**Hand-over after visit: gripper for a teaching robot arm**

The customer builds small robot arms for schools and needs a servo-driven parallel gripper for the wrist. Students now pick up blocks and bottles with a fixed scoop and drop them. Volume is 20,000 a year.

**What it must do**
- Pick up 100 g, from thin card up to 45 mm wide, and keep the part centred on the wrist axis.
- Hold with 5 N at each jaw for as long as needed, faces within 3° of parallel.
- Open or close fully within 0.5 s, unloaded.
- Take a 30 N knock across a fingertip without lasting bend.
- Survive a few seconds' stall, even with one jaw alone against a fixed object.

**Limits**
- At most 150 g with its servo.
- At most 125 mm from wrist face to tips, 110 mm wide when open, 60 mm deep.
- One free servo channel: 6 V, 15 W peak.
- Dry classrooms, daily handling, no sharp outer edges.
- A teacher changes the servo with a screwdriver and one spanner, leaving the fingers assembled.

**What it must fit**
- The customer's stock servo, 55 g: case 40.7 x 19.7 mm, 53.6 mm over the lugs, 42.9 mm to the shaft end. Lug holes are 4.4 mm, on 48 x 10 mm. The shaft is 13.8 mm from the nearer pair, and the case rises 9.2 mm above the lugs. 25-tooth spline; 1.08 N m and 2.5 A stalled, 430°/s unloaded at 6 V.
- The wrist: a 20 mm disc with M3 threads on a 14 mm circle. Its centre screw head, 5.6 mm across and 2.4 mm high, stands proud.

**Cost**
The customer's aim is USD 4 ex works, without the servo.

The designer's answer:

## What the servo leaves for the jaws

I take a third of the stall torque, 0.35 N m, as what the servo can hold for long. That is an estimate to test. At 5 N a jaw and a friction of 0.2, the grip carries 2 x 0.2 x 5 = 2 N, twice the weight of 100 g.

Three cases load the structure:
- **Stall, part centred:** 1.08 N m shared by both jaws.
- **Stall, one jaw against a fixed object:** that finger takes all of it.
- **Knock:** 30 N across a fingertip.

## One servo, two jaws that stay parallel

| Option | Result at the brief's limits |
|---|---|
| Two servos, one per finger | 55 g more takes a 126 g gripper to 181 g, and two stalls draw 30 W. Out. |
| One fixed jaw | A 45 mm part sits up to 22.5 mm off the wrist axis. Out. |
| Rack and pinion with slides | More force than needed, but two guided carriages and two racks to machine. Loses on cost. |
| Two meshing sector gears, each swinging a finger on a parallelogram | Centred and parallel, made almost wholly of flat blanks. Chosen. |

The crank length follows from force and opening. Each jaw gets F = T / (2 L cos θ), with θ measured outward from straight ahead, so the grip is weakest when shut. For 5 N from 0.35 N m, L must stay below 35 mm. For a 45 mm opening at 65° of swing, with jaw faces that would pass the centre line by 2.5 mm at 0°, L must exceed 27.6 mm. I choose 31 mm.

That 2.5 mm makes the jaws meet at 4.6°, before the cranks point straight ahead. The tips draw back 18 mm as they open, which the controller must allow for.

## Where the servo goes

The servo stands under the base, and its horn carries the drive gear directly. Pointing back, it would reach 37 mm behind its shaft, 7.5 mm past the wrist face. Pointing sideways, it needs an outrigger on the base but adds no length.

Four 10 mm standoffs clear the 9.2 mm of case above the lugs. The horn's hub reaches down into a 15.5 mm opening in the base, which keeps the stack shallow.

The price is that the left finger's heel swings at the outrigger's level. They meet at about 66.3°, so the controller stops at 65.4°. The opening is then 2 x (31 sin 65.4° − 2.5) = 51.4 mm.

## Gears and the one axle that needs a post

Both sectors have eight teeth of module 1.45 on a 13.775 mm pitch radius. The 61° sweep spans just over three tooth pitches, with at least one tooth to spare at each end. One sector's teeth sit half a pitch round, so the fingers are symmetric. Backlash of 0.2 mm lets the centres close by 0.2 / (2 tan 20°) = 0.27 mm before they bind.

With one jaw taking the stall, a tooth carries 1,080 / 13.8 = 78 N, or about 70 MPa at its root.

The driven gear sits above the base on one side only. Its jaw takes 35 N near shut. The links answer with 35 x 48.5 / 10.3 = 165 N, and the tooth force adds 78 N almost in line: about 250 N, 4.25 mm above the base. A plain M3 screw would bend to 1,060 N mm / 1.33 mm³ = 800 MPa, past the 640 MPa yield of class 8.8. So the gear turns on a shouldered steel post, clamped by its screw. At 1.2 kN of clamp the foot lifts only at 1,200 x (3.2² + 1.55²) / (4 x 3.2) = 1.19 N m, against 1.06 N m.

Left bare, the mesh could nip a student's finger with those 78 N. A strap 8 mm wide covers it, 0.5 mm above the teeth, and the base closes it from below. The strap's two 5 mm posts stand in the gaps before and behind the mesh, 18.14 mm from both gear axes, which leaves 18.14 − 15.23 − 2.5 = 0.4 mm beside the tooth tips. The strap ends short of the horn's screws and the shaft screw, so it stays on when the servo is changed. The teeth outside it stay bare: a test finger of a child's size must show, before release, that they can't pinch skin against a post.

## Fingers, links and plain pivots

Each finger is two 2.5 mm plates. Its shank is narrowest at about 4.5 mm, 22.5 mm behind the middle of the jaw. The worst stall, 84 N on one jaw wide open, gives 84 x 22.5 / 16.9 = 112 MPa. The knock gives 30 x 22.5 / 9.4 = 72 MPa.

A guide link runs above and below each finger. Their joints are M3 screws in greased holes reamed to 3.03 mm, with locknuts eased to 0.1 to 0.15 mm of end play. Bearings would cost more than the plates they sit in. Play lets a gripping finger lean out by an estimated 0.7 to 2°, so each jaw face is toed in by 1°.

## Meeting the wrist disc

A flange bent from the base could turn only one way, and 6061-T6 cracks in a tight bend. Two identical angle brackets, one above the base and one below, put one hole each side of the wrist axis, 14 mm apart. A drilled relief in both bends clears the disc's centre screw.

## Materials and processes

The plates and brackets weigh about 37 g in aluminium. In steel, even with every plate at 1.5 mm, they would weigh about 68 g and bring the whole to 157 g. Glass-filled nylon flexes about ten times as much at the same thickness.

Twelve flat blanks per gripper make 240,000 a year. That pays for dies; milling would miss the cost aim.

| Piece | Material | Process | What it asks of the shape |
|---|---|---|---|
| Base, gears, gear cover, fingers, links | aluminium 6061-T6, 2.5 mm | stamped, tumbled, anodised | holes with thin walls are drilled later; pivots reamed |
| Wrist brackets | aluminium 5052-H32, 1.5 mm | stamped, tumbled and bent, then drilled | inside bend radius equal to thickness |
| Gear post | free-cutting steel 11SMnPb30 | turned, nickel-plated | journal, shoulder and bore in one chucking |

Standoffs, spacers, shims, screws, nuts and the 25-tooth disc horn are bought. All seven pivots use one M3 x 16 screw. Flanged brass eyelets fill the 4.4 mm lug holes, so the screws locate the servo and don't crush its plastic.

## Lead and control

The servo's three-wire lead leaves the case at the end facing the centre line and runs back to the wrist. It crosses none of the gripper's joints.

The shut command runs 6° past contact, to take up play and build grip. Nothing limits the current, so the host should hold a part about 2° past contact and not leave the servo stalled. A jammed jaw could still overheat it in a student's hands, so a resettable fuse in its supply must cut a stall after a few seconds. That need is missed so far: the fuse must carry the 2.5 x 0.35 / 1.08 = 0.8 A of a lasting hold, yet open at 2.5 A before the servo overheats, and its rating has to be found by test.

## Building and servicing

The gripper is built upside down, with the screws standing on their heads in a nest. Links, gears, post, spacers and shims drop on, then the base with its standoffs, cover posts and brackets, the finger plates, lower links and nuts. The servo goes in with the jaws shut, and the gear cover goes on once the shaft screw is in. The servo's lug screws are tightened last, with the gears in mesh and the jaws flat on a gauge block.

To change the servo, undo four lug screws and the shaft screw, which is reached through the drive gear's 8 mm bore.

The new servo needs eyelets in its lugs, and a teacher has neither a press nor a gauge block. So four spare eyelets and a gauge block must come in the box, which the model lacks so far. The lug screws draw the eyelets in: with its eyelet still outside the lug, a screw already has 8 − 0.3 − 2.5 − 2.5 = 2.7 mm of thread in the standoff. The new servo is first run to its shut angle, and the jaws are squeezed flat on the block by hand while its lug screws are tightened. Its spline engages only every 360 / 25 = 14.4°, so the shaft may sit up to 7.2° off that angle. The controller's shut and open angles must therefore be set anew, from where the jaws touch, before they are first opened.

## Check against the brief

| Target | Verdict |
|---|---|
| 45 mm opening, thin card | Met: 51.4 mm down to contact |
| Part centred | Not shown. The gears are 1:1, but backlash lets one jaw lag by 0.2 x 31 / 13.8 = 0.45 mm, and pivot play adds to that; in height the jaws' middle lies 1.25 mm off the wrist axis. The customer must say what offset is allowed |
| 100 g payload | To be tested: 2 N of friction grip against 1 N, if the 5 N holds |
| 5 N a jaw, lasting | To be tested: 350 / 62 = 5.6 N shut, before friction; if that takes over 0.6 N, the cranks must be shorter |
| Faces within 3° | To be tested |
| 0.5 s stroke | Met: 61° / 430°/s = 0.14 s unloaded |
| 30 N knock | Not shown. The base sees 30 x 84 / 17 = 148 MPa at its rear standoff hole. The upper bracket sees 233 N x 5 mm / 7.3 mm³ = 160 MPa before its relief is counted, near its yield of about 195 MPa; with the relief counted it may need thicker strip. As plain cantilevers, a finger's two links would see 30 x 48.5 / 19 x 31 / 6.9 = 344 MPa, past the 276 MPa yield of 6061-T6. How far their screws stiffen them must be worked out, and the links widened if need be, before a test that takes in the cranks too |
| Stall, one jaw alone | To be tested. Finger and teeth hold, at 112 and 70 MPa against a yield of 276. The post has about a tenth in hand against rocking, but 250 N may slide its foot by the screw's clearance, which a spigot in the base would stop. The link pivots reach an estimated 450 MPa of 640. The left jaw alone pushes the servo's shaft sideways with about 166 N, for which I have no rating; the servo's maker must give one |
| 150 g | Met: 126 g (gripper 63, servo 55, horn and servo screws 8) |
| 125 x 110 x 60 mm | Met: 113 x 98 x 53 mm |
| One channel, 6 V, 15 W | Met: 6 x 2.5 = 15 W, no margin |
| No sharp outer edges | Not met yet: at the heels and the gear post, screw ends stand 3.9 mm out of their locknuts, and 1.35 mm at the other four pivots; they must be shortened or capped. The rims of plates and brackets are rounded 0.3 mm. The bracket blanks are tumbled before bending, as rounded corners alone would leave their edges square. The jaw serrations stay crisp; they are gripping faces, not outer edges |
| Servo change | To be tested: five cross-head screws free the servo with the fingers assembled, the lug screws draw the new one's eyelets in over 2.7 mm of thread, and hands squeeze the jaws flat on a gauge block. The faces' 3° must be tested after such a change too: near shut, a shift of 0.2 mm across the screws' play turns the left jaw by 0.2 / 10.3, or 1.1°. With the 2 x (2° − 1°) that pivot play may leave, that could make 3.1°, a miss, which the gauge block must prevent |
| Fits servo and wrist disc | Met: lug screws on 48 x 10 mm, 10 mm standoffs over 9.2 mm of case, 25-tooth horn; wrist screws 14 mm apart, relief 6 mm wide, 1.5 mm deep at its wall and 3.3 mm at its point, which clears a 5.6 x 2.4 mm pan head; a square-edged head would need it deeper |
| Dry classrooms, daily handling | Not shown: aluminium and plated steel suit dry rooms, but pivot wear needs a cycling test, to a life the customer must name |
| USD 4 | Not costed; quotes must settle it. Stamping, shared blanks, plain pivots and one pivot screw serve it; the gear cover, with its two posts and four screws, adds to the cost |

Two weak spots stay open: the opening limit is only a controller setting, 0.9° before contact, so a stall against the outrigger must be worked out; and screw pivots will wear. One I accept: the brackets, fitted at assembly, must come off again and go onto the wrist disc before the base is bolted between them.

A servo that can overheat in a student's hands I don't accept. The model below still lacks the fuse, the spare eyelets, the gauge block and safe screw ends, and that holds up its release. So does the trial with the test finger at the gear cover's posts.

design.py (build123d, millimetres) builds the pieces and their assembly, and ends with product, the parts list, where each made piece names the folder of its shop programs. Its other words: bodies: what moves as one, the first standing still; joins: how the copies of a body hold; joints: a tree, each at 0 in the pose drawn; stops: copies that meet at the end of a range; loops: pins that close a linkage; couples: gears, screws, belts and cables; cables: drawn only; order: each copy with the way it comes from, and how far; show: about six seconds of the product at work; stands: false if it is held, hung or bolted down; mounted: what a wall, door or bench holds; part_of: the larger machine; carries: the load of its use; yearly: how many are made in a year; spec: the ratings, loads, sizes and flows of such a product; drives: what moves each axis; tools: tool points with their payload.

FILE: design.py
"""Geared parallel claw for a standard hobby servo. The fingers point to -y, the wrist lies at +y."""
import math

from build123d import *


# Strip and holes
PLATE_T = 2.5
BRACKET_T = 1.5
BLANK_CORNER_R = 0.6
EDGE_R = 0.3  # the blanks' rims, rolled by the die and the tumbler
HARD_ALLOY, BENDING_ALLOY = "aluminium 6061-T6", "aluminium 5052-H32"  # flat pieces; brackets
M3, M3_PITCH = 3.0, 0.5
M3_HOLE = 3.2  # ISO 273 fine, for screws that clamp
CLOSE_HOLE = 3.1  # for screws that also place a gear
PIVOT_HOLE = 3.03  # reamed, so that the whole wall bears; runs greased on an M3 screw
END_PLAY = 0.05  # under a pivot's head, over its locknut and over a lower link

# Sector gears
MODULE, FULL_TEETH, SECTOR_TEETH = 1.45, 19, 8
PRESSURE_ANGLE = 20
BACKLASH = 0.2  # of the pair: the centres may close by 0.27
TOOTH_TIP_R, TOOTH_ROOT_R = 0.5, 0.6
TOOTH_PITCH = 360 / FULL_TEETH
PITCH_R = MODULE * FULL_TEETH / 2
ROOT_R, TIP_R = PITCH_R - 1.25 * MODULE, PITCH_R + MODULE
DRIVEN_FIRST_TOOTH = 90 - 2 * TOOTH_PITCH  # from the crank arm
DRIVE_FIRST_TOOTH = DRIVEN_FIRST_TOOTH - TOOTH_PITCH / 2  # half a pitch round, so the fingers are symmetric
ARM_W = 8
DRIVE_BORE = 8  # passes the horn's centre screw
DRIVEN_BORE = 4.5  # reamed; runs greased on the gear post, under the screw's head
HORN_PCD = 14  # 25T disc horn
SPARE_GEAR_HOLE = 2.5  # two unused holes in the driven gear

# Parallelograms
CRANK_L = 31  # cranks and guide links alike
LINK_X, LINK_Y = 5, -19  # the links' pivots on the base
LINK_W, LINK_EYE = 3.3, 6.8
POSE_ANGLE = 62.5  # cranks, outward from straight ahead
OPEN_ANGLE = 65.4  # set in the controller, 0.9 degrees before they meet
OVERTRAVEL = 6  # the servo's command runs past shut: about 1 to 4 degrees take up the play, the rest builds the grip

# Finger plate, from its link pivot: x outward, y toward the wrist
HEEL = (PITCH_R - LINK_X, -LINK_Y)
HEEL_R = 4.7
KNEE_Y = -4.5
SHANK_OUTER_END = (1.8, -29.5)
NOSE_W, NOSE_Y = 4, -33.5
JAW_X, JAW_L, JAW_CORNER_R = -7.5, 8, 0.4
JAW_TOE_IN = 1  # degrees; a gripping finger leans out 0.7 to 2 in its pivots' play
SHANK_INNER = [(-1.6, -7), (-2.3, -21)]
KNUCKLE = (-4.3, -4)
TIP_SCREW = (-4.2, -28)
SERRATIONS, SERRATION_PITCH, SERRATION_W, SERRATION_DEPTH = 5, 1.5, 1.1, 0.45
CLOSED_ANGLE = math.degrees(math.asin((-JAW_X - LINK_X) / CRANK_L))

# Base plate, from the point midway between the gears
SEAT_L, SEAT_W = 48, 10  # lug holes of a standard-size servo
BASE_FRONT_Y, BASE_FRONT_W = -24, 16
BASE_REAR_Y, BASE_REAR_W = 22, 18  # between the brackets
BASE_SIDE_X, BASE_SIDE_R = 20.5, 5  # under the driven gear
BASE_CORNER_R = 1.5
OUTRIGGER_ROOT_X, OUTRIGGER_END_X, OUTRIGGER_W, OUTRIGGER_R = -21, -51, 15.5, 2
WINDOW_END_X, WINDOW_W, WINDOW_R = -45, 7, 0.5
HORN_OPENING = 15.5  # under the drive gear
SLOT_X, SLOT_L, SLOT_W = 6.8, 15, 6.5  # under the driven gear
# Gear cover: a strap over the mesh, on two posts that fill the gaps before and behind it
COVER_SCREW_Y, COVER_W = 11.8, 8  # clear of the tooth tips and the brackets; clear of the horn's screws
COVER_POST_D, COVER_POST_L = 5, 6

# Wrist brackets
BRACKET_W, BRACKET_FOOT, BRACKET_H, BRACKET_CORNER_R = 19.5, 14.5, 9, 5.5
BRACKET_BEND_R = BRACKET_T
BRACKET_SCREW_Y, BRACKET_SCREW_PITCH = 18.5, 11.5
WRIST_Y = 29.5
WRIST_HOLE_Z = (HORN_PCD - PLATE_T) / 2  # the two flanges together take the wrist servo's disc horn
HEAD_RELIEF_D, HEAD_RELIEF_DEPTH, DRILL_POINT = 6, 1.5, 118  # in the outside of both bends, for the head of that horn's centre screw

# Standoffs, spacers and shims
POST_D, POST_CHAMFER = 6, 0.3
STANDOFF_L = 10
SHIM_D, SHIM_T = 6, 0.5  # ISO 7092 M3
SPACER_L = PLATE_T + SHIM_T

# Gear post: the driven gear's axle, clamped to the base by its screw
POST_STEEL = "free-cutting steel 11SMnPb30"
GEAR_POST_D, GEAR_PLAY, GEAR_END_PLAY = 7, 0.05, 0.15
GEAR_POST_JOURNAL_D, GEAR_POST_L = DRIVEN_BORE - GEAR_PLAY, SPACER_L + PLATE_T + GEAR_END_PLAY
GEAR_POST_LEAD = 0.15  # the lead-in's width at the journal's end

# MG995 servo, from its shaft and its bottom. It carries the drive gear and holds it in mesh; with its horn, screws and lead
SERVO_L, SERVO_W, SERVO_H, SERVO_CORNER_R = 40.7, 19.7, 42.9, 1.8
SERVO_MID_X = PITCH_R - SEAT_L / 2
CASE_H, CASE_EDGE = 37, 1.2
CAP_SLOPE_L, CAP_SLOPE_H = 5, 2.5
CAP_STEPS = [(18, 0.6), (13, 1.1), (10, 1.5)]  # diameter, height over the cap
SEAM_ZS, SEAM_W = (6, 25), 0.2
LUG_Z, LUG_T, LUG_L, LUG_W, LUG_CORNER = 26.8, 2.5, 53.6, 18.6, 1.5
LUG_HOLE, LUG_SLOT = 4.4, 2.4
EYELET_D, EYELET_FLANGE = 4.45, (6, 0.3)  # pressed into the lugs: they place the servo within 0.1 and bear its screws' load
RIB_W, RIB_H = 1.5, 2.2
DIMPLE = (2, 0.4)  # in the middle of the bottom cover
CASE_SCREW_D, CASE_SCREW_PITCH, CASE_SCREW_L, CASE_SCREW_HEAD = 2, 0.4, 28, (3.6, 1.4)
CASE_SCREW_INSET, CASE_SCREW_SINK = 2.2, 1.6
GROMMET = (1.5, 6.4, 3.6)
LEAD_Z, WIRE_D = 4, 1.3
JOURNAL_D, JOURNAL_L, JOURNAL_PLAY = 6, 8, 0.05
SPLINE_D, SPLINE_TEETH, SPLINE_DEPTH, SPLINE_L, SPLINE_PLAY = 5.9, 25, 0.25, 3.6, 0.04  # 25T servo spline
SPLINE_LEAD, SHAFT_THREAD_L = 0.4, 6
HORN_D, HORN_T, HORN_HUB_D, HORN_SOCKET_L = 20, 2.5, 9, 3.2  # its disc is tapped right through
PLUG = (7.9, 14, 2.7)  # three-way 2.54 mm servo socket
PLUG_PITCH, PLUG_KEY, PLUG_CONTACT = 2.54, 0.7, 1.0
PLUG_X, PLUG_Y, LEAD_BEND_R = 22, 36, 14  # the 300 lead is drawn only as far as the wrist

# Fasteners: ISO 7045, ISO 4032, ISO 10511
HEAD = (5.6, 2.4)
NUT_AF, NUT_H, LOCKNUT_H, LOCKNUT_COLLAR = 5.5, 2.4, 4, 5.2
NYLON_RING = (3.9, 0.3)  # what the collar leaves open of it, and how deep it lies
PIVOT_SCREW_L, CLAMP_SCREW_L, STANDOFF_SCREW_L, HORN_SCREW_L = 16, 8, 6, 5

# Levels over the floor
BASE_Z = LUG_Z + LUG_T + STANDOFF_L
BASE_TOP = BASE_Z + PLATE_T
FINGER_TOP = BASE_Z + 2 * PLATE_T
LOWER_LINK_Z = BASE_Z - END_PLAY - PLATE_T
GEAR_Z = BASE_TOP + SPACER_L  # gears and upper links
GEAR_TOP = GEAR_Z + PLATE_T
HORN_WEB = GEAR_Z - SERVO_H
COVER_Z = BASE_TOP + COVER_POST_L

SIDES = (-1, 1)  # left (driven by the servo), right
SEAT = [(x, s * SEAT_W / 2) for x in (0, -SEAT_L) for s in SIDES]
BRACKET_SCREWS = [(s * BRACKET_SCREW_PITCH / 2, BRACKET_SCREW_Y) for s in SIDES]
COVER_SCREWS = [(0, s * COVER_SCREW_Y) for s in SIDES]
CASE_SCREWS = [(SERVO_MID_X + a * (SERVO_L / 2 - CASE_SCREW_INSET), b * (SERVO_W / 2 - CASE_SCREW_INSET)) for a in SIDES for b in SIDES]
ON_BASE = (Align.CENTER, Align.CENTER, Align.MIN)
HANGING = (Align.CENTER, Align.CENTER, Align.MAX)


def polar(radius, degrees):
    return radius * math.cos(math.radians(degrees)), radius * math.sin(math.radians(degrees))


def corners_at(sketch, points):
    """The sketch's corners that lie at these points."""
    return [sketch.vertices().sort_by_distance((*p, 0))[0] for p in points]


def rims(plate):
    """The outline's edges on both faces of a flat piece."""
    faces = plate.faces().sort_by(Axis.Z)
    return faces[0].outer_wire().edges() + faces[-1].outer_wire().edges()


def make_base_plate():
    front = [(s * BASE_FRONT_W / 2, BASE_FRONT_Y) for s in SIDES]
    rear = [(-s * BASE_REAR_W / 2, BASE_REAR_Y) for s in SIDES]
    root = [(OUTRIGGER_ROOT_X, s * OUTRIGGER_W / 2) for s in SIDES]
    end = [(OUTRIGGER_END_X, -s * OUTRIGGER_W / 2) for s in SIDES]
    with BuildPart() as base:
        with BuildSketch() as plate:
            Polygon(*front, (BASE_SIDE_X, 0), *rear, root[1], *end, root[0], align=None)
            fillet(corners_at(plate, [(BASE_SIDE_X, 0)]), BASE_SIDE_R)
            fillet(corners_at(plate, end), OUTRIGGER_R)
            fillet(corners_at(plate, front + rear + root), BASE_CORNER_R)
        extrude(amount=PLATE_T)
        fillet(rims(base), EDGE_R)
        with BuildSketch() as window:  # round the horn's hub and along the outrigger
            with Locations((-PITCH_R, 0)):
                Circle(HORN_OPENING / 2)
                Rectangle(-WINDOW_END_X - PITCH_R, WINDOW_W, align=(Align.MAX, Align.CENTER))
            fillet(window.vertices().filter_by(lambda v: abs(v.Y) > WINDOW_W / 4), WINDOW_R)
        extrude(amount=PLATE_T, mode=Mode.SUBTRACT)
        with BuildSketch():
            with Locations((SLOT_X, 0)):
                SlotOverall(SLOT_L, SLOT_W, rotation=90)
            with Locations(*BRACKET_SCREWS, *COVER_SCREWS):
                Circle(M3_HOLE / 2)
            with Locations(*SEAT):
                Circle(CLOSE_HOLE / 2)
            with Locations((PITCH_R, 0), *[(s * LINK_X, LINK_Y) for s in SIDES]):
                Circle(PIVOT_HOLE / 2)
        extrude(amount=PLATE_T, mode=Mode.SUBTRACT)
    return base.part


def make_wrist_bracket():
    """The wrist face lies at y = 0, the foot's underside at z = 0."""
    with BuildPart() as bracket:
        with BuildSketch(Plane.YZ) as angle:
            Polygon((0, 0), (0, BRACKET_H), (-BRACKET_T, BRACKET_H), (-BRACKET_T, BRACKET_T), (-BRACKET_FOOT, BRACKET_T), (-BRACKET_FOOT, 0), align=None)
            fillet(corners_at(angle, [(-BRACKET_T, BRACKET_T)]), BRACKET_BEND_R)
            fillet(corners_at(angle, [(0, 0)]), BRACKET_BEND_R + BRACKET_T)
        extrude(amount=BRACKET_W / 2, both=True)
        fillet(bracket.edges().filter_by(Axis.Z).group_by(Axis.Y)[0] + bracket.edges().filter_by(Axis.Y).group_by(Axis.Z)[-1], BRACKET_CORNER_R)
        skins = bracket.faces().sort_by(SortBy.AREA)[-6:]  # foot, bend and flange, inside and out
        fillet([e for f in skins for e in f.edges() if e.length < BRACKET_W / 2], EDGE_R)  # the blank's rims, without the seams along the bend
        with Locations(*[(x, y - WRIST_Y, BRACKET_T) for x, y in BRACKET_SCREWS]):
            Hole(M3_HOLE / 2)
        with Locations(Plane.XZ.offset(BRACKET_T)), Locations((0, WRIST_HOLE_Z)):
            Hole(M3_HOLE / 2, BRACKET_T)
        with BuildSketch(Plane.XY.offset(-PLATE_T / 2)):  # half of a drilled hole on the wrist's axis
            radius = HEAD_RELIEF_D / 2
            Polygon((0, 0), (0, -HEAD_RELIEF_DEPTH - radius / math.tan(math.radians(DRILL_POINT / 2))), (radius, -HEAD_RELIEF_DEPTH), (radius, 0), align=None)
        revolve(axis=Axis((0, 0, -PLATE_T / 2), (0, 1, 0)), mode=Mode.SUBTRACT)
    return bracket.part


def flank_point(radius):
    """A point of the involute flank of a tooth that points along +x."""
    base_r = PITCH_R * math.cos(math.radians(PRESSURE_ANGLE))
    involute = lambda r: math.tan(math.acos(base_r / r)) - math.acos(base_r / r)
    radius = max(radius, base_r)
    return polar(radius, math.degrees((math.pi * MODULE - BACKLASH) / (4 * PITCH_R) + involute(PITCH_R) - involute(radius)))


def tooth_sketch():
    foot, pitch, tip = (flank_point(r) for r in (ROOT_R, PITCH_R, TIP_R))
    with BuildSketch() as tooth:
        with BuildLine():
            Polyline((ROOT_R - MODULE, 0), (ROOT_R - MODULE, foot[1]), foot)
            ThreePointArc(foot, pitch, tip)
            Line(tip, (tip[0], 0))
            mirror(about=Plane.XZ)
        make_face()
        fillet(corners_at(tooth, [tip, (tip[0], -tip[1])]), TOOTH_TIP_R)
    return tooth.sketch


def crank_sketch(first_tooth, side):
    """A disc with its arm along +x; the teeth lie on the side that faces the other gear."""
    tooth = tooth_sketch()
    with BuildSketch() as crank:
        Circle(ROOT_R)
        with Locations((CRANK_L / 2, 0)):
            SlotCenterToCenter(CRANK_L, ARM_W)
        with PolarLocations(0, SECTOR_TEETH, -side * first_tooth, -side * SECTOR_TEETH * TOOTH_PITCH):
            add(tooth)
        fillet(crank.vertices().filter_by(lambda v: abs(math.hypot(v.X, v.Y) - ROOT_R) < 0.01), TOOTH_ROOT_R)
    return crank.sketch


def make_drive_gear():
    outline = crank_sketch(DRIVE_FIRST_TOOTH, -1)
    with BuildPart() as gear:
        extrude(outline, amount=PLATE_T)
        fillet(rims(gear), EDGE_R)
        Hole(DRIVE_BORE / 2)
        with Locations((CRANK_L, 0)):
            Hole(PIVOT_HOLE / 2)
        with GridLocations(HORN_PCD, 0, 2, 1):
            Hole(CLOSE_HOLE / 2)
    return gear.part


def make_driven_gear():
    outline = crank_sketch(DRIVEN_FIRST_TOOTH, 1)
    with BuildPart() as gear:
        extrude(outline, amount=PLATE_T)
        fillet(rims(gear), EDGE_R)
        Hole(DRIVEN_BORE / 2)
        with Locations((CRANK_L, 0)):
            Hole(PIVOT_HOLE / 2)
        with GridLocations(HORN_PCD, 0, 2, 1):
            Hole(SPARE_GEAR_HOLE / 2)
    return gear.part


def make_finger_plate():
    """Drawn for the right finger; the left finger's plates are the same, turned over."""
    lean = math.atan2(*HEEL)
    across = Vector(*polar(HEEL_R, -math.degrees(lean)))
    heel_outer, heel_inner = Vector(HEEL) + across, Vector(HEEL) - across
    knee = (heel_outer.X - (heel_outer.Y - KNEE_Y) * math.tan(lean), KNEE_Y)
    knuckle_rear = (KNUCKLE[0], heel_inner.Y - (heel_inner.X - KNUCKLE[0]) / math.tan(lean))
    jaw = [(JAW_X + JAW_L * math.tan(math.radians(JAW_TOE_IN)), NOSE_Y + JAW_L), (JAW_X, NOSE_Y)]
    corners = [knuckle_rear, KNUCKLE, *SHANK_INNER, *jaw, (JAW_X + NOSE_W, NOSE_Y), SHANK_OUTER_END, knee]
    with BuildPart() as finger:
        with BuildSketch() as plate:
            with BuildLine():
                edge = Polyline(heel_inner, *corners, heel_outer)
                TangentArc(heel_outer, heel_inner, tangent=edge % 1)
            make_face()
            fillet(corners_at(plate, [p for p in corners if p not in jaw]), BLANK_CORNER_R)
            fillet(corners_at(plate, jaw), JAW_CORNER_R)
        extrude(amount=PLATE_T)
        fillet(rims(finger), EDGE_R)
        with BuildSketch(), Locations(Location((Vector(jaw[0]) + Vector(jaw[1])) / 2, -JAW_TOE_IN)), GridLocations(0, SERRATION_PITCH, 1, SERRATIONS):
            Polygon((0, -SERRATION_W / 2), (SERRATION_DEPTH, 0), (0, SERRATION_W / 2), (-SERRATION_DEPTH, 0), align=None)
        extrude(amount=PLATE_T, mode=Mode.SUBTRACT)
        with Locations((0, 0), HEEL):
            Hole(PIVOT_HOLE / 2)
        with Locations(TIP_SCREW):
            Hole(M3_HOLE / 2)
    return finger.part


def make_guide_link():
    eyes = [(0, 0), (CRANK_L, 0)]
    with BuildPart() as link:
        with BuildSketch() as bar:
            Rectangle(CRANK_L, LINK_W, align=(Align.MIN, Align.CENTER))
            with Locations(*eyes):
                Circle(LINK_EYE / 2)
            fillet(bar.vertices().filter_by(lambda v: abs(v.Y) > LINK_W / 4), BLANK_CORNER_R)
        extrude(amount=PLATE_T)
        fillet(rims(link), EDGE_R)
        with Locations(*eyes):
            Hole(PIVOT_HOLE / 2)
    return link.part


def make_gear_cover():
    """A strap that keeps fingers out of the gear mesh."""
    with BuildPart() as cover:
        with BuildSketch():
            SlotCenterToCenter(2 * COVER_SCREW_Y, COVER_W, rotation=90)
        extrude(amount=PLATE_T)
        fillet(rims(cover), EDGE_R)
        with Locations(*COVER_SCREWS):
            Hole(M3_HOLE / 2)
    return cover.part


def make_gear_post():
    """The foot stands on the base at z = 0; the screw's head bears on the journal's end, just clear of the gear."""
    with BuildPart() as post:
        Cylinder(GEAR_POST_D / 2, SPACER_L, align=ON_BASE)
        chamfer(post.edges().filter_by(GeomType.CIRCLE), POST_CHAMFER)
        Cylinder(GEAR_POST_JOURNAL_D / 2, GEAR_POST_L, align=ON_BASE)
        chamfer(post.edges().group_by(Axis.Z)[-1], GEAR_POST_LEAD, POST_CHAMFER, reference=post.faces().sort_by(Axis.Z)[-1])
        Hole(CLOSE_HOLE / 2)
    return post.part


def make_standoff(length=STANDOFF_L, diameter=POST_D):
    """Tapped M3 right through."""
    with BuildPart() as standoff:
        Cylinder(diameter / 2, length, align=ON_BASE)
        Hole(M3 / 2)
        chamfer(standoff.edges().filter_by(GeomType.CIRCLE), POST_CHAMFER)
    return standoff.part


def make_spacer():
    with BuildPart() as spacer:
        Cylinder(POST_D / 2, SPACER_L, align=ON_BASE)
        Hole(M3_HOLE / 2)
        chamfer(spacer.edges().filter_by(GeomType.CIRCLE), POST_CHAMFER)
    return spacer.part


def make_shim():
    with BuildPart() as shim:
        Cylinder(SHIM_D / 2, SHIM_T, align=ON_BASE)
        Hole(M3_HOLE / 2)
    return shim.part


def make_eyelet():
    """The flange bears on the lug at z = 0; the barrel reaches through to the standoff."""
    with BuildPart() as eyelet:
        Cylinder(EYELET_D / 2, LUG_T, align=ON_BASE)
        Cylinder(EYELET_FLANGE[0] / 2, EYELET_FLANGE[1], align=HANGING)
        Hole(M3_HOLE / 2)
    return eyelet.part


def make_servo_case():
    """Gear cap, body and bottom cover; motor, gears, potentiometer and board are the servo maker's."""
    far_end, near_end = SERVO_MID_X - SERVO_L / 2, SERVO_MID_X + SERVO_L / 2
    lug_top = LUG_Z + LUG_T
    with BuildPart() as case:
        with BuildSketch(), Locations((SERVO_MID_X, 0)):
            RectangleRounded(SERVO_L, SERVO_W, SERVO_CORNER_R)
        extrude(amount=CASE_H)
        chamfer(case.edges().group_by(Axis.Z)[0], CASE_EDGE)
        fillet(case.edges().group_by(Axis.Z)[-1], CASE_EDGE / 2)
        with BuildSketch(Plane.XZ):  # the cap falls away over the motor
            Polygon((far_end, CASE_H - CAP_SLOPE_H), (far_end + CAP_SLOPE_L, CASE_H), (far_end, CASE_H), align=None)
        extrude(amount=SERVO_W, both=True, mode=Mode.SUBTRACT)
        for z in SEAM_ZS:
            with BuildSketch(Plane.XY.offset(z)), Locations((SERVO_MID_X, 0)):
                Rectangle(LUG_L, 2 * SERVO_W)
                RectangleRounded(SERVO_L - 2 * SEAM_W, SERVO_W - 2 * SEAM_W, SERVO_CORNER_R, mode=Mode.SUBTRACT)
            extrude(amount=SEAM_W, mode=Mode.SUBTRACT)
        with Locations((0, 0, CASE_H)):
            for diameter, height in CAP_STEPS:
                Cylinder(diameter / 2, height, align=ON_BASE)
        with BuildSketch(Plane.XY.offset(LUG_Z)) as lugs, Locations((SERVO_MID_X, 0)):
            Rectangle(LUG_L, LUG_W)
            chamfer(lugs.vertices(), LUG_CORNER)
            with GridLocations(SEAT_L, SEAT_W, 2, 2):
                Circle(LUG_HOLE / 2, mode=Mode.SUBTRACT)
            with GridLocations(LUG_L, SEAT_W, 2, 2):
                Rectangle(LUG_L - SEAT_L, LUG_SLOT, mode=Mode.SUBTRACT)
        extrude(amount=LUG_T)
        with BuildSketch(Plane.XZ):  # a rib on each lug
            Polygon((SERVO_MID_X - LUG_L / 2, lug_top), (SERVO_MID_X + LUG_L / 2, lug_top), (near_end, lug_top + RIB_H), (far_end, lug_top + RIB_H), align=None)
        extrude(amount=RIB_W / 2, both=True)
        with Locations((near_end, 0, LEAD_Z)):
            Box(*GROMMET, align=(Align.MIN, Align.CENTER, Align.CENTER))
        with Locations((SERVO_MID_X, 0)):
            Cylinder(DIMPLE[0] / 2, DIMPLE[1], align=ON_BASE, mode=Mode.SUBTRACT)
        with Locations(*CASE_SCREWS):
            Cylinder(CASE_SCREW_INSET + SEAM_W, CASE_SCREW_SINK, align=ON_BASE, mode=Mode.SUBTRACT)
            Cylinder(CASE_SCREW_D / 2, CASE_SCREW_SINK + CASE_SCREW_L + 1, align=ON_BASE, mode=Mode.SUBTRACT)
        with Locations((0, 0, SERVO_H - SPLINE_L)):
            Cylinder((JOURNAL_D + JOURNAL_PLAY) / 2, JOURNAL_L, align=HANGING, mode=Mode.SUBTRACT)
    return case.part


def spline_sketch(diameter):
    with BuildSketch() as spline:
        Polygon(*[polar(diameter / 2 - k % 2 * SPLINE_DEPTH, k * 180 / SPLINE_TEETH) for k in range(2 * SPLINE_TEETH)], align=None)
    return spline.sketch


def make_servo_output():
    """The end of the spline lies at z = 0."""
    spline = spline_sketch(SPLINE_D)
    with BuildPart() as output:
        extrude(spline, amount=-SPLINE_L)
        with Locations((0, 0, -SPLINE_L)):
            Cylinder(JOURNAL_D / 2, JOURNAL_L, align=HANGING)
        with BuildSketch(Plane.XZ):  # lead-in for the horn
            Polygon((SPLINE_D / 2 - SPLINE_LEAD, 0), (SPLINE_D / 2 + SPLINE_LEAD, -2 * SPLINE_LEAD), (SPLINE_D / 2 + SPLINE_LEAD, 0), align=None)
        revolve(axis=Axis.Z, mode=Mode.SUBTRACT)
        Hole(M3 / 2, SHAFT_THREAD_L)
    return output.part


def make_servo_horn():
    """The face that carries the gear lies at z = 0."""
    socket = Pos(0, 0, -HORN_WEB) * spline_sketch(SPLINE_D + SPLINE_PLAY)
    with BuildPart() as horn:
        Cylinder(HORN_D / 2, HORN_T, align=HANGING)
        Cylinder(HORN_HUB_D / 2, HORN_WEB + HORN_SOCKET_L, align=HANGING)
        extrude(socket, amount=-HORN_SOCKET_L, mode=Mode.SUBTRACT)
        Hole(M3_HOLE / 2)
        with PolarLocations(HORN_PCD / 2, 4):
            Hole(M3 / 2)
    return horn.part


def make_servo_plug():
    """The wires enter at y = 0; two bevelled edges key it in its header."""
    width, length, height = PLUG
    with BuildPart() as plug:
        Box(*PLUG, align=(Align.CENTER, Align.MIN, Align.MIN))
        chamfer(plug.edges().filter_by(Axis.Y).group_by(Axis.Z)[-1], PLUG_KEY)
        with Locations((0, length, height / 2)), GridLocations(PLUG_PITCH, 0, 3, 1):
            Box(PLUG_CONTACT, length, PLUG_CONTACT, mode=Mode.SUBTRACT)
    return plug.part


def make_screw(length, diameter=M3, head=HEAD):
    """Pan head with a cross recess."""
    head_r, head_h = head[0] / 2, head[1]
    lead_in, rim = diameter / 8, (head_r, 0.6 * head_h)
    with BuildPart() as screw:
        with BuildSketch(Plane.XZ) as section:
            with BuildLine():
                Polyline((0, head_h), (0, -length), (diameter / 2 - lead_in, -length), (diameter / 2, lead_in - length), (diameter / 2, 0), (head_r, 0), rim)
                TangentArc((0, head_h), rim, tangent=(1, 0))
            make_face()
            fillet(corners_at(section, [rim]), head_h / 2.5)
        revolve(axis=Axis.Z)
        for plane in (Plane.XZ, Plane.YZ):
            with BuildSketch(plane), Locations((0, head_h)):
                Trapezoid(1.25 * head_r, 0.7 * head_h, 55, rotation=180, align=(Align.CENTER, Align.MIN))
            extrude(amount=head_r / 7, both=True, mode=Mode.SUBTRACT)
    return screw.part


def make_nut(locking=False):
    corner_r = NUT_AF / math.sqrt(3)
    bevel = (corner_r - NUT_AF / 2) * math.tan(math.radians(30))
    with BuildPart() as nut:
        with BuildSketch():
            RegularPolygon(corner_r, 6)
        extrude(amount=NUT_H)
        with BuildSketch(Plane.XZ):
            Polygon((0, 0), (NUT_AF / 2, 0), (corner_r + bevel, 1.6 * bevel), (corner_r + bevel, NUT_H - 1.6 * bevel), (NUT_AF / 2, NUT_H), (0, NUT_H), align=None)
        revolve(axis=Axis.Z, mode=Mode.INTERSECT)
        if locking:  # the collar that holds the nylon ring
            Cylinder(LOCKNUT_COLLAR / 2, LOCKNUT_H, align=ON_BASE)
            fillet(nut.edges().group_by(Axis.Z)[-1], (LOCKNUT_H - NUT_H) / 3)
            with Locations((0, 0, LOCKNUT_H)):
                Cylinder(NYLON_RING[0] / 2, NYLON_RING[1], align=HANGING, mode=Mode.SUBTRACT)
        Hole(M3 / 2)
    return nut.part


def swung(point, side):
    """The far end of a crank or link that turns about this point."""
    dx, dy = polar(CRANK_L, ARM_ANGLE[side])
    return point[0] + dx, point[1] + dy


ARM_ANGLE = {s: s * POSE_ANGLE - 90 for s in SIDES}
GEAR_AXIS = {s: (s * PITCH_R, 0) for s in SIDES}
LINK_AXIS = {s: (s * LINK_X, LINK_Y) for s in SIDES}
HEEL_AXIS = {s: swung(GEAR_AXIS[s], s) for s in SIDES}
KNUCKLE_AXIS = {s: swung(LINK_AXIS[s], s) for s in SIDES}
TIP_AXIS = {s: (KNUCKLE_AXIS[s][0] + s * TIP_SCREW[0], KNUCKLE_AXIS[s][1] + TIP_SCREW[1]) for s in SIDES}
JAW = {s: (KNUCKLE_AXIS[s][0] + s * JAW_X, KNUCKLE_AXIS[s][1] + NOSE_Y + JAW_L / 2, BASE_TOP) for s in SIDES}
HORN_SCREWS = [(polar(s * HORN_PCD / 2, ARM_ANGLE[-1])[0] - PITCH_R, polar(s * HORN_PCD / 2, ARM_ANGLE[-1])[1]) for s in SIDES]
# Each pivot: its axis, and the levels of its head and its locknut. The first is drawn tight on the gear post; the others keep their end play.
PIVOTS = [(GEAR_AXIS[1], BASE_TOP + GEAR_POST_L, BASE_Z), *[(HEEL_AXIS[s], GEAR_TOP + END_PLAY, BASE_Z - END_PLAY) for s in SIDES],
          *[(axis[s], GEAR_TOP + END_PLAY, LOWER_LINK_Z - END_PLAY) for axis in (KNUCKLE_AXIS, LINK_AXIS) for s in SIDES]]


def up(point, z, turn=0):
    return Location((*point, z), (0, 0, turn))


def down(point, z):
    return Location((*point, z), (0, 180, 0))

if __name__ == "__main__":
    bracket, finger, link = make_wrist_bracket(), make_finger_plate(), make_guide_link()
    standoff, spacer, shim, nut, locknut = make_standoff(), make_spacer(), make_shim(), make_nut(), make_nut(locking=True)
    pivot_screw, clamp_screw, standoff_screw, horn_screw = map(make_screw, (PIVOT_SCREW_L, CLAMP_SCREW_L, STANDOFF_SCREW_L, HORN_SCREW_L))
    case_screw, eyelet = make_screw(CASE_SCREW_L, CASE_SCREW_D, CASE_SCREW_HEAD), make_eyelet()
    cover_post = make_standoff(COVER_POST_L, COVER_POST_D)
    assembly = Compound(children=[
        up((0, 0), BASE_Z) * make_base_plate(),  # Base plate-1
        up((0, WRIST_Y), BASE_TOP) * bracket,  # Wrist bracket-1
        down((0, WRIST_Y), BASE_Z) * bracket,  # Wrist bracket-2
        *[up(p, BASE_TOP + BRACKET_T) * clamp_screw for p in BRACKET_SCREWS],  # Bracket screw
        *[down(p, BASE_Z - BRACKET_T) * nut for p in BRACKET_SCREWS],  # Nut
        *[up(p, BASE_Z - STANDOFF_L) * standoff for p in SEAT],  # Standoff
        *[up(p, BASE_TOP) * standoff_screw for p in SEAT],  # Standoff screw, thread lock
        *[up(p, BASE_TOP) * spacer for p in LINK_AXIS.values()],  # Spacer
        up(GEAR_AXIS[1], BASE_TOP) * make_gear_post(),  # Gear post-1
        up(GEAR_AXIS[-1], GEAR_Z, ARM_ANGLE[-1]) * make_drive_gear(),  # Drive gear-1
        up(GEAR_AXIS[1], GEAR_Z, ARM_ANGLE[1]) * make_driven_gear(),  # Driven gear-1
        *[up(p, BASE_TOP) * cover_post for p in COVER_SCREWS],  # Cover post
        up((0, 0), COVER_Z) * make_gear_cover(),  # Gear cover-1
        *[up(p, COVER_Z + PLATE_T) * horn_screw for p in COVER_SCREWS],  # Cover screw, thread lock
        *[down(p, BASE_Z) * horn_screw for p in COVER_SCREWS],  # Cover screw, thread lock
        *[up(LINK_AXIS[s], z, ARM_ANGLE[s]) * link for s in SIDES for z in (LOWER_LINK_Z, GEAR_Z)],  # Guide link
        *[down(KNUCKLE_AXIS[-1], z) * finger for z in (BASE_TOP, FINGER_TOP)],  # Finger plate
        *[up(KNUCKLE_AXIS[1], z) * finger for z in (BASE_Z, BASE_TOP)],  # Finger plate
        *[up(TIP_AXIS[s], FINGER_TOP) * clamp_screw for s in SIDES],  # Tip screw
        *[down(TIP_AXIS[s], BASE_Z) * Rot(0, 0, 30) * nut for s in SIDES],  # Nut
        *[up(axis[s], FINGER_TOP) * shim for axis in (HEEL_AXIS, KNUCKLE_AXIS) for s in SIDES],  # Shim
        *[up(p, z) * pivot_screw for p, z, _ in PIVOTS],  # Pivot screw
        *[down(p, z) * locknut for p, _, z in PIVOTS],  # Locknut
        up(GEAR_AXIS[-1], 0) * make_servo_case(),  # Servo case-1
        up(GEAR_AXIS[-1], SERVO_H, ARM_ANGLE[-1]) * make_servo_output(),  # Servo output-1
        *[down((x - PITCH_R, y), CASE_SCREW_SINK) * case_screw for x, y in CASE_SCREWS],  # Servo case screw
        *[up(p, LUG_Z) * eyelet for p in SEAT],  # Servo eyelet
        *[down(p, LUG_Z - EYELET_FLANGE[1]) * clamp_screw for p in SEAT],  # Lug screw, thread lock
        up(GEAR_AXIS[-1], GEAR_Z, ARM_ANGLE[-1]) * make_servo_horn(),  # Servo horn-1
        up(GEAR_AXIS[-1], GEAR_Z) * standoff_screw,  # Shaft screw, thread lock-1
        *[up(p, GEAR_TOP) * horn_screw for p in HORN_SCREWS],  # Horn screw, thread lock
        up((PLUG_X, PLUG_Y), 0) * make_servo_plug(),  # Servo plug-1
    ])


def copies(name, *numbers):
    return [f"{name}-{n}" for n in numbers]


def hinge(name, on, moves, point, z=GEAR_Z, **more):
    return {"name": name, "type": "hinge", "on": on, "moves": moves, "at": [*point, z], "axis": [0, 0, 1], **more}


def from_above(names, travel=25):
    return {"put": names, "from": [0, 0, 1], "travel": travel}


def from_below(names, travel=25):
    return {"put": names, "from": [0, 0, -1], "travel": travel}


def made(folder, material=HARD_ALLOY, finish="anodised aluminium"):
    return {"folder": folder, "material": material, "finish": finish}


def pan_head(length, material="cold-heading steel C10C"):
    return {"bought": f"ISO7045 M3x{length}", "material": material, "finish": "nickel-plated steel"}


def tapped(x, y, z0, z1, d=M3, pitch=M3_PITCH):
    return {"male": False, "d": d, "pitch": pitch, "from": [x, y, z0], "to": [x, y, z1]}


def wire(lane, colour):
    """One core of the servo's flat lead, from the grommet round to its contact in the plug."""
    start_x, floor_z = SERVO_MID_X + SERVO_L / 2 + GROMMET[0] - PITCH_R, PLUG[2] / 2
    return {"d": WIRE_D, "finish": f"{colour} plastic", "through": [
        ["frame", [start_x, -lane * WIRE_D, LEAD_Z], [1, 0, 0]],
        ["frame", [PLUG_X - LEAD_BEND_R, -lane * WIRE_D, LEAD_Z], [1, 0, 0]],
        ["frame", [PLUG_X + lane * WIRE_D, LEAD_BEND_R, floor_z], [0, 1, 0]],
        ["frame", [PLUG_X + lane * WIRE_D, PLUG_Y - PLUG[1], floor_z], [0, 1, 0]],
        ["frame", [PLUG_X + lane * PLUG_PITCH, PLUG_Y, floor_z], [0, 1, 0]]]}


SERVO = "MG995 hobby servo 6 V 1.08 N m, metal gears, with potentiometer and driver board"
VOLTS, STALL_A, STALL_NM, SERVO_SPEED = 6, 2.5, 1.08, 430  # the speed is without load
RATED_NM, PAYLOAD_KG = 0.35, 0.1
HOLD_N = 5  # each jaw near closed, lasting, at the rated torque; stalled it gives 15, which the servo bears for seconds only
WIDE_GRIP_N = round(STALL_NM * 1000 / (2 * CRANK_L * math.cos(math.radians(POSE_ANGLE))))
KNOCK_N = 30  # across the plates, at a fingertip
SHUT, OPENING = round(POSE_ANGLE - CLOSED_ANGLE, 2), round(POSE_ANGLE - OPEN_ANGLE, 2)
CLOSING = SHUT + OVERTRAVEL
STROKE, COUNTER_STROKE = [OPENING, CLOSING], [-CLOSING, -OPENING]

product = {
    "name": "Servo-driven parallel gripper",
    "yearly": 20000,
    "pieces": {
        "Base plate": made("base_plate"),
        "Wrist bracket": made("wrist_bracket", BENDING_ALLOY),
        "Drive gear": made("drive_gear"),
        "Driven gear": made("driven_gear"),
        "Finger plate": made("finger_plate"),
        "Guide link": made("guide_link"),
        "Gear cover": made("gear_cover"),
        "Gear post": made("gear_post", POST_STEEL, "nickel-plated steel"),
        "Standoff": {"bought": "round aluminium standoff M3 x 10, 6 across, tapped through", "material": HARD_ALLOY, "finish": "aluminium", "grams": 0.6,
                     "threads": [tapped(0, 0, 0, STANDOFF_L)]},
        "Cover post": {"bought": "round aluminium standoff M3 x 6, 5 across, tapped through", "material": HARD_ALLOY, "finish": "aluminium", "grams": 0.2,
                       "threads": [tapped(0, 0, 0, COVER_POST_L)]},
        "Spacer": {"bought": "round aluminium spacer for M3, 3.2 x 6 x 3", "material": HARD_ALLOY, "finish": "aluminium", "grams": 0.16},
        "Shim": {"bought": "ISO 7092 small washer M3, 3.2 x 6 x 0.5", "material": "stainless steel 304", "finish": "stainless steel", "grams": 0.08},
        # Class 8.8: a servo stalled on one jaw alone bends the link pivots to an estimated 450 MPa. It pries at the gear post with 1.06 N m; that screw's 1.2 kN keep the post seated up to 1.19.
        "Pivot screw": pan_head(PIVOT_SCREW_L, "bolt steel 23MnB4"),
        "Tip screw": pan_head(CLAMP_SCREW_L),
        "Bracket screw": pan_head(CLAMP_SCREW_L),
        "Lug screw, thread lock": pan_head(CLAMP_SCREW_L),
        "Standoff screw, thread lock": pan_head(STANDOFF_SCREW_L),
        "Shaft screw, thread lock": pan_head(STANDOFF_SCREW_L),
        "Horn screw, thread lock": pan_head(HORN_SCREW_L),
        "Cover screw, thread lock": pan_head(HORN_SCREW_L),
        "Nut": {"bought": "ISO4032 M3", "material": "cold-heading steel C10C", "finish": "nickel-plated steel"},
        "Locknut": {"bought": "ISO10511 M3", "finish": "zinc steel"},
        "Servo case": {"bought": SERVO, "material": "PA6-GF30", "finish": "black plastic", "grams": 49.5,
                       "threads": [tapped(x, y, SEAM_ZS[1], CASE_SCREW_SINK + CASE_SCREW_L + 1, CASE_SCREW_D, CASE_SCREW_PITCH) for x, y in CASE_SCREWS]},
        "Servo output": {"bought": SERVO, "material": "brass C360", "finish": "brass", "grams": 2.2, "threads": [tapped(0, 0, 0, -SHAFT_THREAD_L)]},
        "Servo case screw": {"bought": SERVO, "material": "cold-heading steel C10C", "finish": "nickel", "grams": 0.7,
                             "threads": [{**tapped(0, 0, 0, -CASE_SCREW_L, CASE_SCREW_D, CASE_SCREW_PITCH), "male": True}]},
        "Servo eyelet": {"bought": "flanged brass eyelet for servo lugs, M3, 2.5 long", "material": "brass C260", "finish": "nickel", "grams": 0.2},
        "Servo plug": {"bought": "servo plug, 3-way 2.54 mm keyed socket, 3 A", "material": "PA6", "finish": "black plastic", "grams": 0.7},
        "Servo horn": {"bought": "25T aluminium disc horn, 20 mm, 4 x M3 on 14", "material": HARD_ALLOY, "finish": "aluminium", "grams": 2.2,
                       "threads": [tapped(*polar(HORN_PCD / 2, 90 * k), 0, -HORN_T) for k in range(4)]},
    },
    "joins": [[name, "Servo case-1", "press"] for name in copies("Servo eyelet", 1, 2, 3, 4)],
    # A link's or heel's pivot screw floats in its holes with its locknut, shim or spacer; each is counted with its finger or the frame
    # An upper and a lower link are two loose bars that swing alike; they are one body
    "bodies": {
        "frame": ["Base plate-1"],
        "drive gear": ["Drive gear-1", "Servo output-1", "Servo horn-1", "Shaft screw, thread lock-1", *copies("Horn screw, thread lock", 1, 2)],
        "driven gear": ["Driven gear-1"],
        "left links": copies("Guide link", 1, 2),
        "right links": copies("Guide link", 3, 4),
        "left finger": [*copies("Finger plate", 1, 2), "Tip screw-1", "Nut-3", *copies("Shim", 1, 3), *copies("Pivot screw", 2, 4), *copies("Locknut", 2, 4)],
        "right finger": [*copies("Finger plate", 3, 4), "Tip screw-2", "Nut-4", *copies("Shim", 2, 4), *copies("Pivot screw", 3, 5), *copies("Locknut", 3, 5)],
    },
    "joints": [
        hinge("grip", "frame", "drive gear", GEAR_AXIS[-1], range=STROKE),
        hinge("driven gear", "frame", "driven gear", GEAR_AXIS[1], range=COUNTER_STROKE),
        hinge("left heel", "drive gear", "left finger", HEEL_AXIS[-1], range=COUNTER_STROKE),
        hinge("right heel", "driven gear", "right finger", HEEL_AXIS[1], range=STROKE),
        hinge("left links", "frame", "left links", LINK_AXIS[-1], range=STROKE),
        hinge("right links", "frame", "right links", LINK_AXIS[1], range=COUNTER_STROKE),
    ],
    "loops": [{"between": [f"{name} links", f"{name} finger"], "at": [*KNUCKLE_AXIS[s], BASE_TOP], "axis": [0, 0, 1]} for name, s in zip(("left", "right"), SIDES)],
    "couples": [{"follows": "driven gear", "drive": "grip", "ratio": -1, "between": ["Driven gear-1", "Drive gear-1"]}],
    "stops": [{"joint": "grip", "at": SHUT, "between": ["Finger plate-2", "Finger plate-4"]}],
    "drives": [{"joint": "grip", "by": ["Servo case-1", "Servo output-1"], "rated": RATED_NM, "peak": STALL_NM, "speed": SERVO_SPEED, "brake": False}],
    "tools": [{"on": "Finger plate-2", "at": list(JAW[-1]), "payload_kg": PAYLOAD_KG}],
    "carries": [{"on": copies("Finger plate", 2, 4), "newtons": 10 * PAYLOAD_KG}],
    # One rail: 4.8 to 6 V from the host, 0.5 A running, 0.8 A holding and 2.5 A stalled, through the plug (3 A) and three 22 AWG cores.
    # Brown is ground and red the supply of the servo's own H-bridge; orange carries the 50 Hz pulses of 1 to 2 ms.
    # Motor and potentiometer are wired inside the servo. There is no brake or stop button: the host cuts pulses or supply.
    # The servo's torque grows with its lag, so the host holds a part with its command about 2 degrees past contact, and never leaves it stalled.
    "cables": [wire(-1, "orange"), wire(0, "red"), wire(1, "brown")],
    # The claw is built upside down, in a nest that holds the pivot and tip screws by their heads and the drive gear by its rim.
    # Each plate, shim and spacer drops onto its greased screws, which keep it in place and line up a finger's plates before its tip is clamped.
    # The gear post's locknut is drawn tight; the others are run up and eased to their end play, each in one step
    # The servo goes in at its shut angle, with the jaws shut. Its lug screws are tightened last, with the gears in mesh and the jaws held flat on a gauge block.
    # The servo comes out by its four lug screws and the shaft screw, which is reached through the drive gear's bore.
    "order": [
        {"group": "base", "steps": [
            {"put": ["Base plate-1"]}, from_below(copies("Standoff", 1, 2, 3, 4)), from_above(copies("Standoff screw, thread lock", 1, 2, 3, 4)),
            from_above(copies("Cover post", 1, 2)), from_below(copies("Cover screw, thread lock", 3, 4)),
            from_above(["Wrist bracket-1"]), from_above(copies("Bracket screw", 1, 2)), from_below(["Wrist bracket-2"]), from_below(copies("Nut", 1, 2))]},
        {"group": "drive crank", "steps": [{"put": ["Servo horn-1"]}, from_above(["Drive gear-1"]), from_above(copies("Horn screw, thread lock", 1, 2))]},
        {"group": "servo", "steps": [{"put": ["Servo case-1", "Servo output-1", *copies("Servo case screw", 1, 2, 3, 4)]}, from_below(copies("Servo eyelet", 1, 2, 3, 4), 35)]},
        {"put": [*copies("Pivot screw", *range(1, 8)), *copies("Tip screw", 1, 2)]},
        from_below([*copies("Guide link", 2, 4), "Driven gear-1"]),
        from_below(["@drive crank"]),
        from_below(["Gear post-1", *copies("Spacer", 1, 2), *copies("Shim", 1, 2, 3, 4)]),
        from_below(["@base"]),
        from_below(copies("Finger plate", 2, 4)),
        from_below(copies("Finger plate", 1, 3)),
        from_below(copies("Nut", 3, 4)),
        from_below(copies("Guide link", 1, 3)),
        from_below(copies("Locknut", *range(1, 8))),
        from_below(["@servo"]),
        from_above(["Shaft screw, thread lock-1"]),
        from_above(["Gear cover-1"]),
        from_above(copies("Cover screw, thread lock", 1, 2)),
        from_below(copies("Lug screw, thread lock", 1, 2, 3, 4), 40),
        from_above(["Servo plug-1"], 10),
    ],
    "show": [{"move": {"grip": SHUT}, "seconds": 1.5}, {"move": {"grip": OPENING}, "seconds": 1.5},
             {"move": {"grip": SHUT / 2}, "seconds": 1}, {"move": {"grip": SHUT}, "seconds": 0.8}, {"move": {"grip": 0}, "seconds": 1.2}],
    "stands": False,
    # The brackets go onto the wrist servo's horn first; the claw then comes on and off by the two bracket screws.
    "mounted": copies("Wrist bracket", 1, 2),
    "part_of": "robot arm",
    "spec": {"grams": 126, "volts": VOLTS, "watts": VOLTS * STALL_A,
             "work": [{"drive": "grip", "by": "motor", "out": "right links", "travel": round(CLOSING - OPENING), "newtons": 2 * HOLD_N * CRANK_L, "rated": RATED_NM * 1000}],
             "loads": [{"joint": "grip", "newton_metres": STALL_NM},
                       {"on": "Finger plate-4", "newtons": KNOCK_N, "way": [0, 0, -1], "at": list(JAW[1])},
                       *[{"on": f"Finger plate-{n}", "newtons": WIDE_GRIP_N, "way": [s, 0, 0], "at": list(JAW[s])} for n, s in zip((2, 4), SIDES)]]},
}
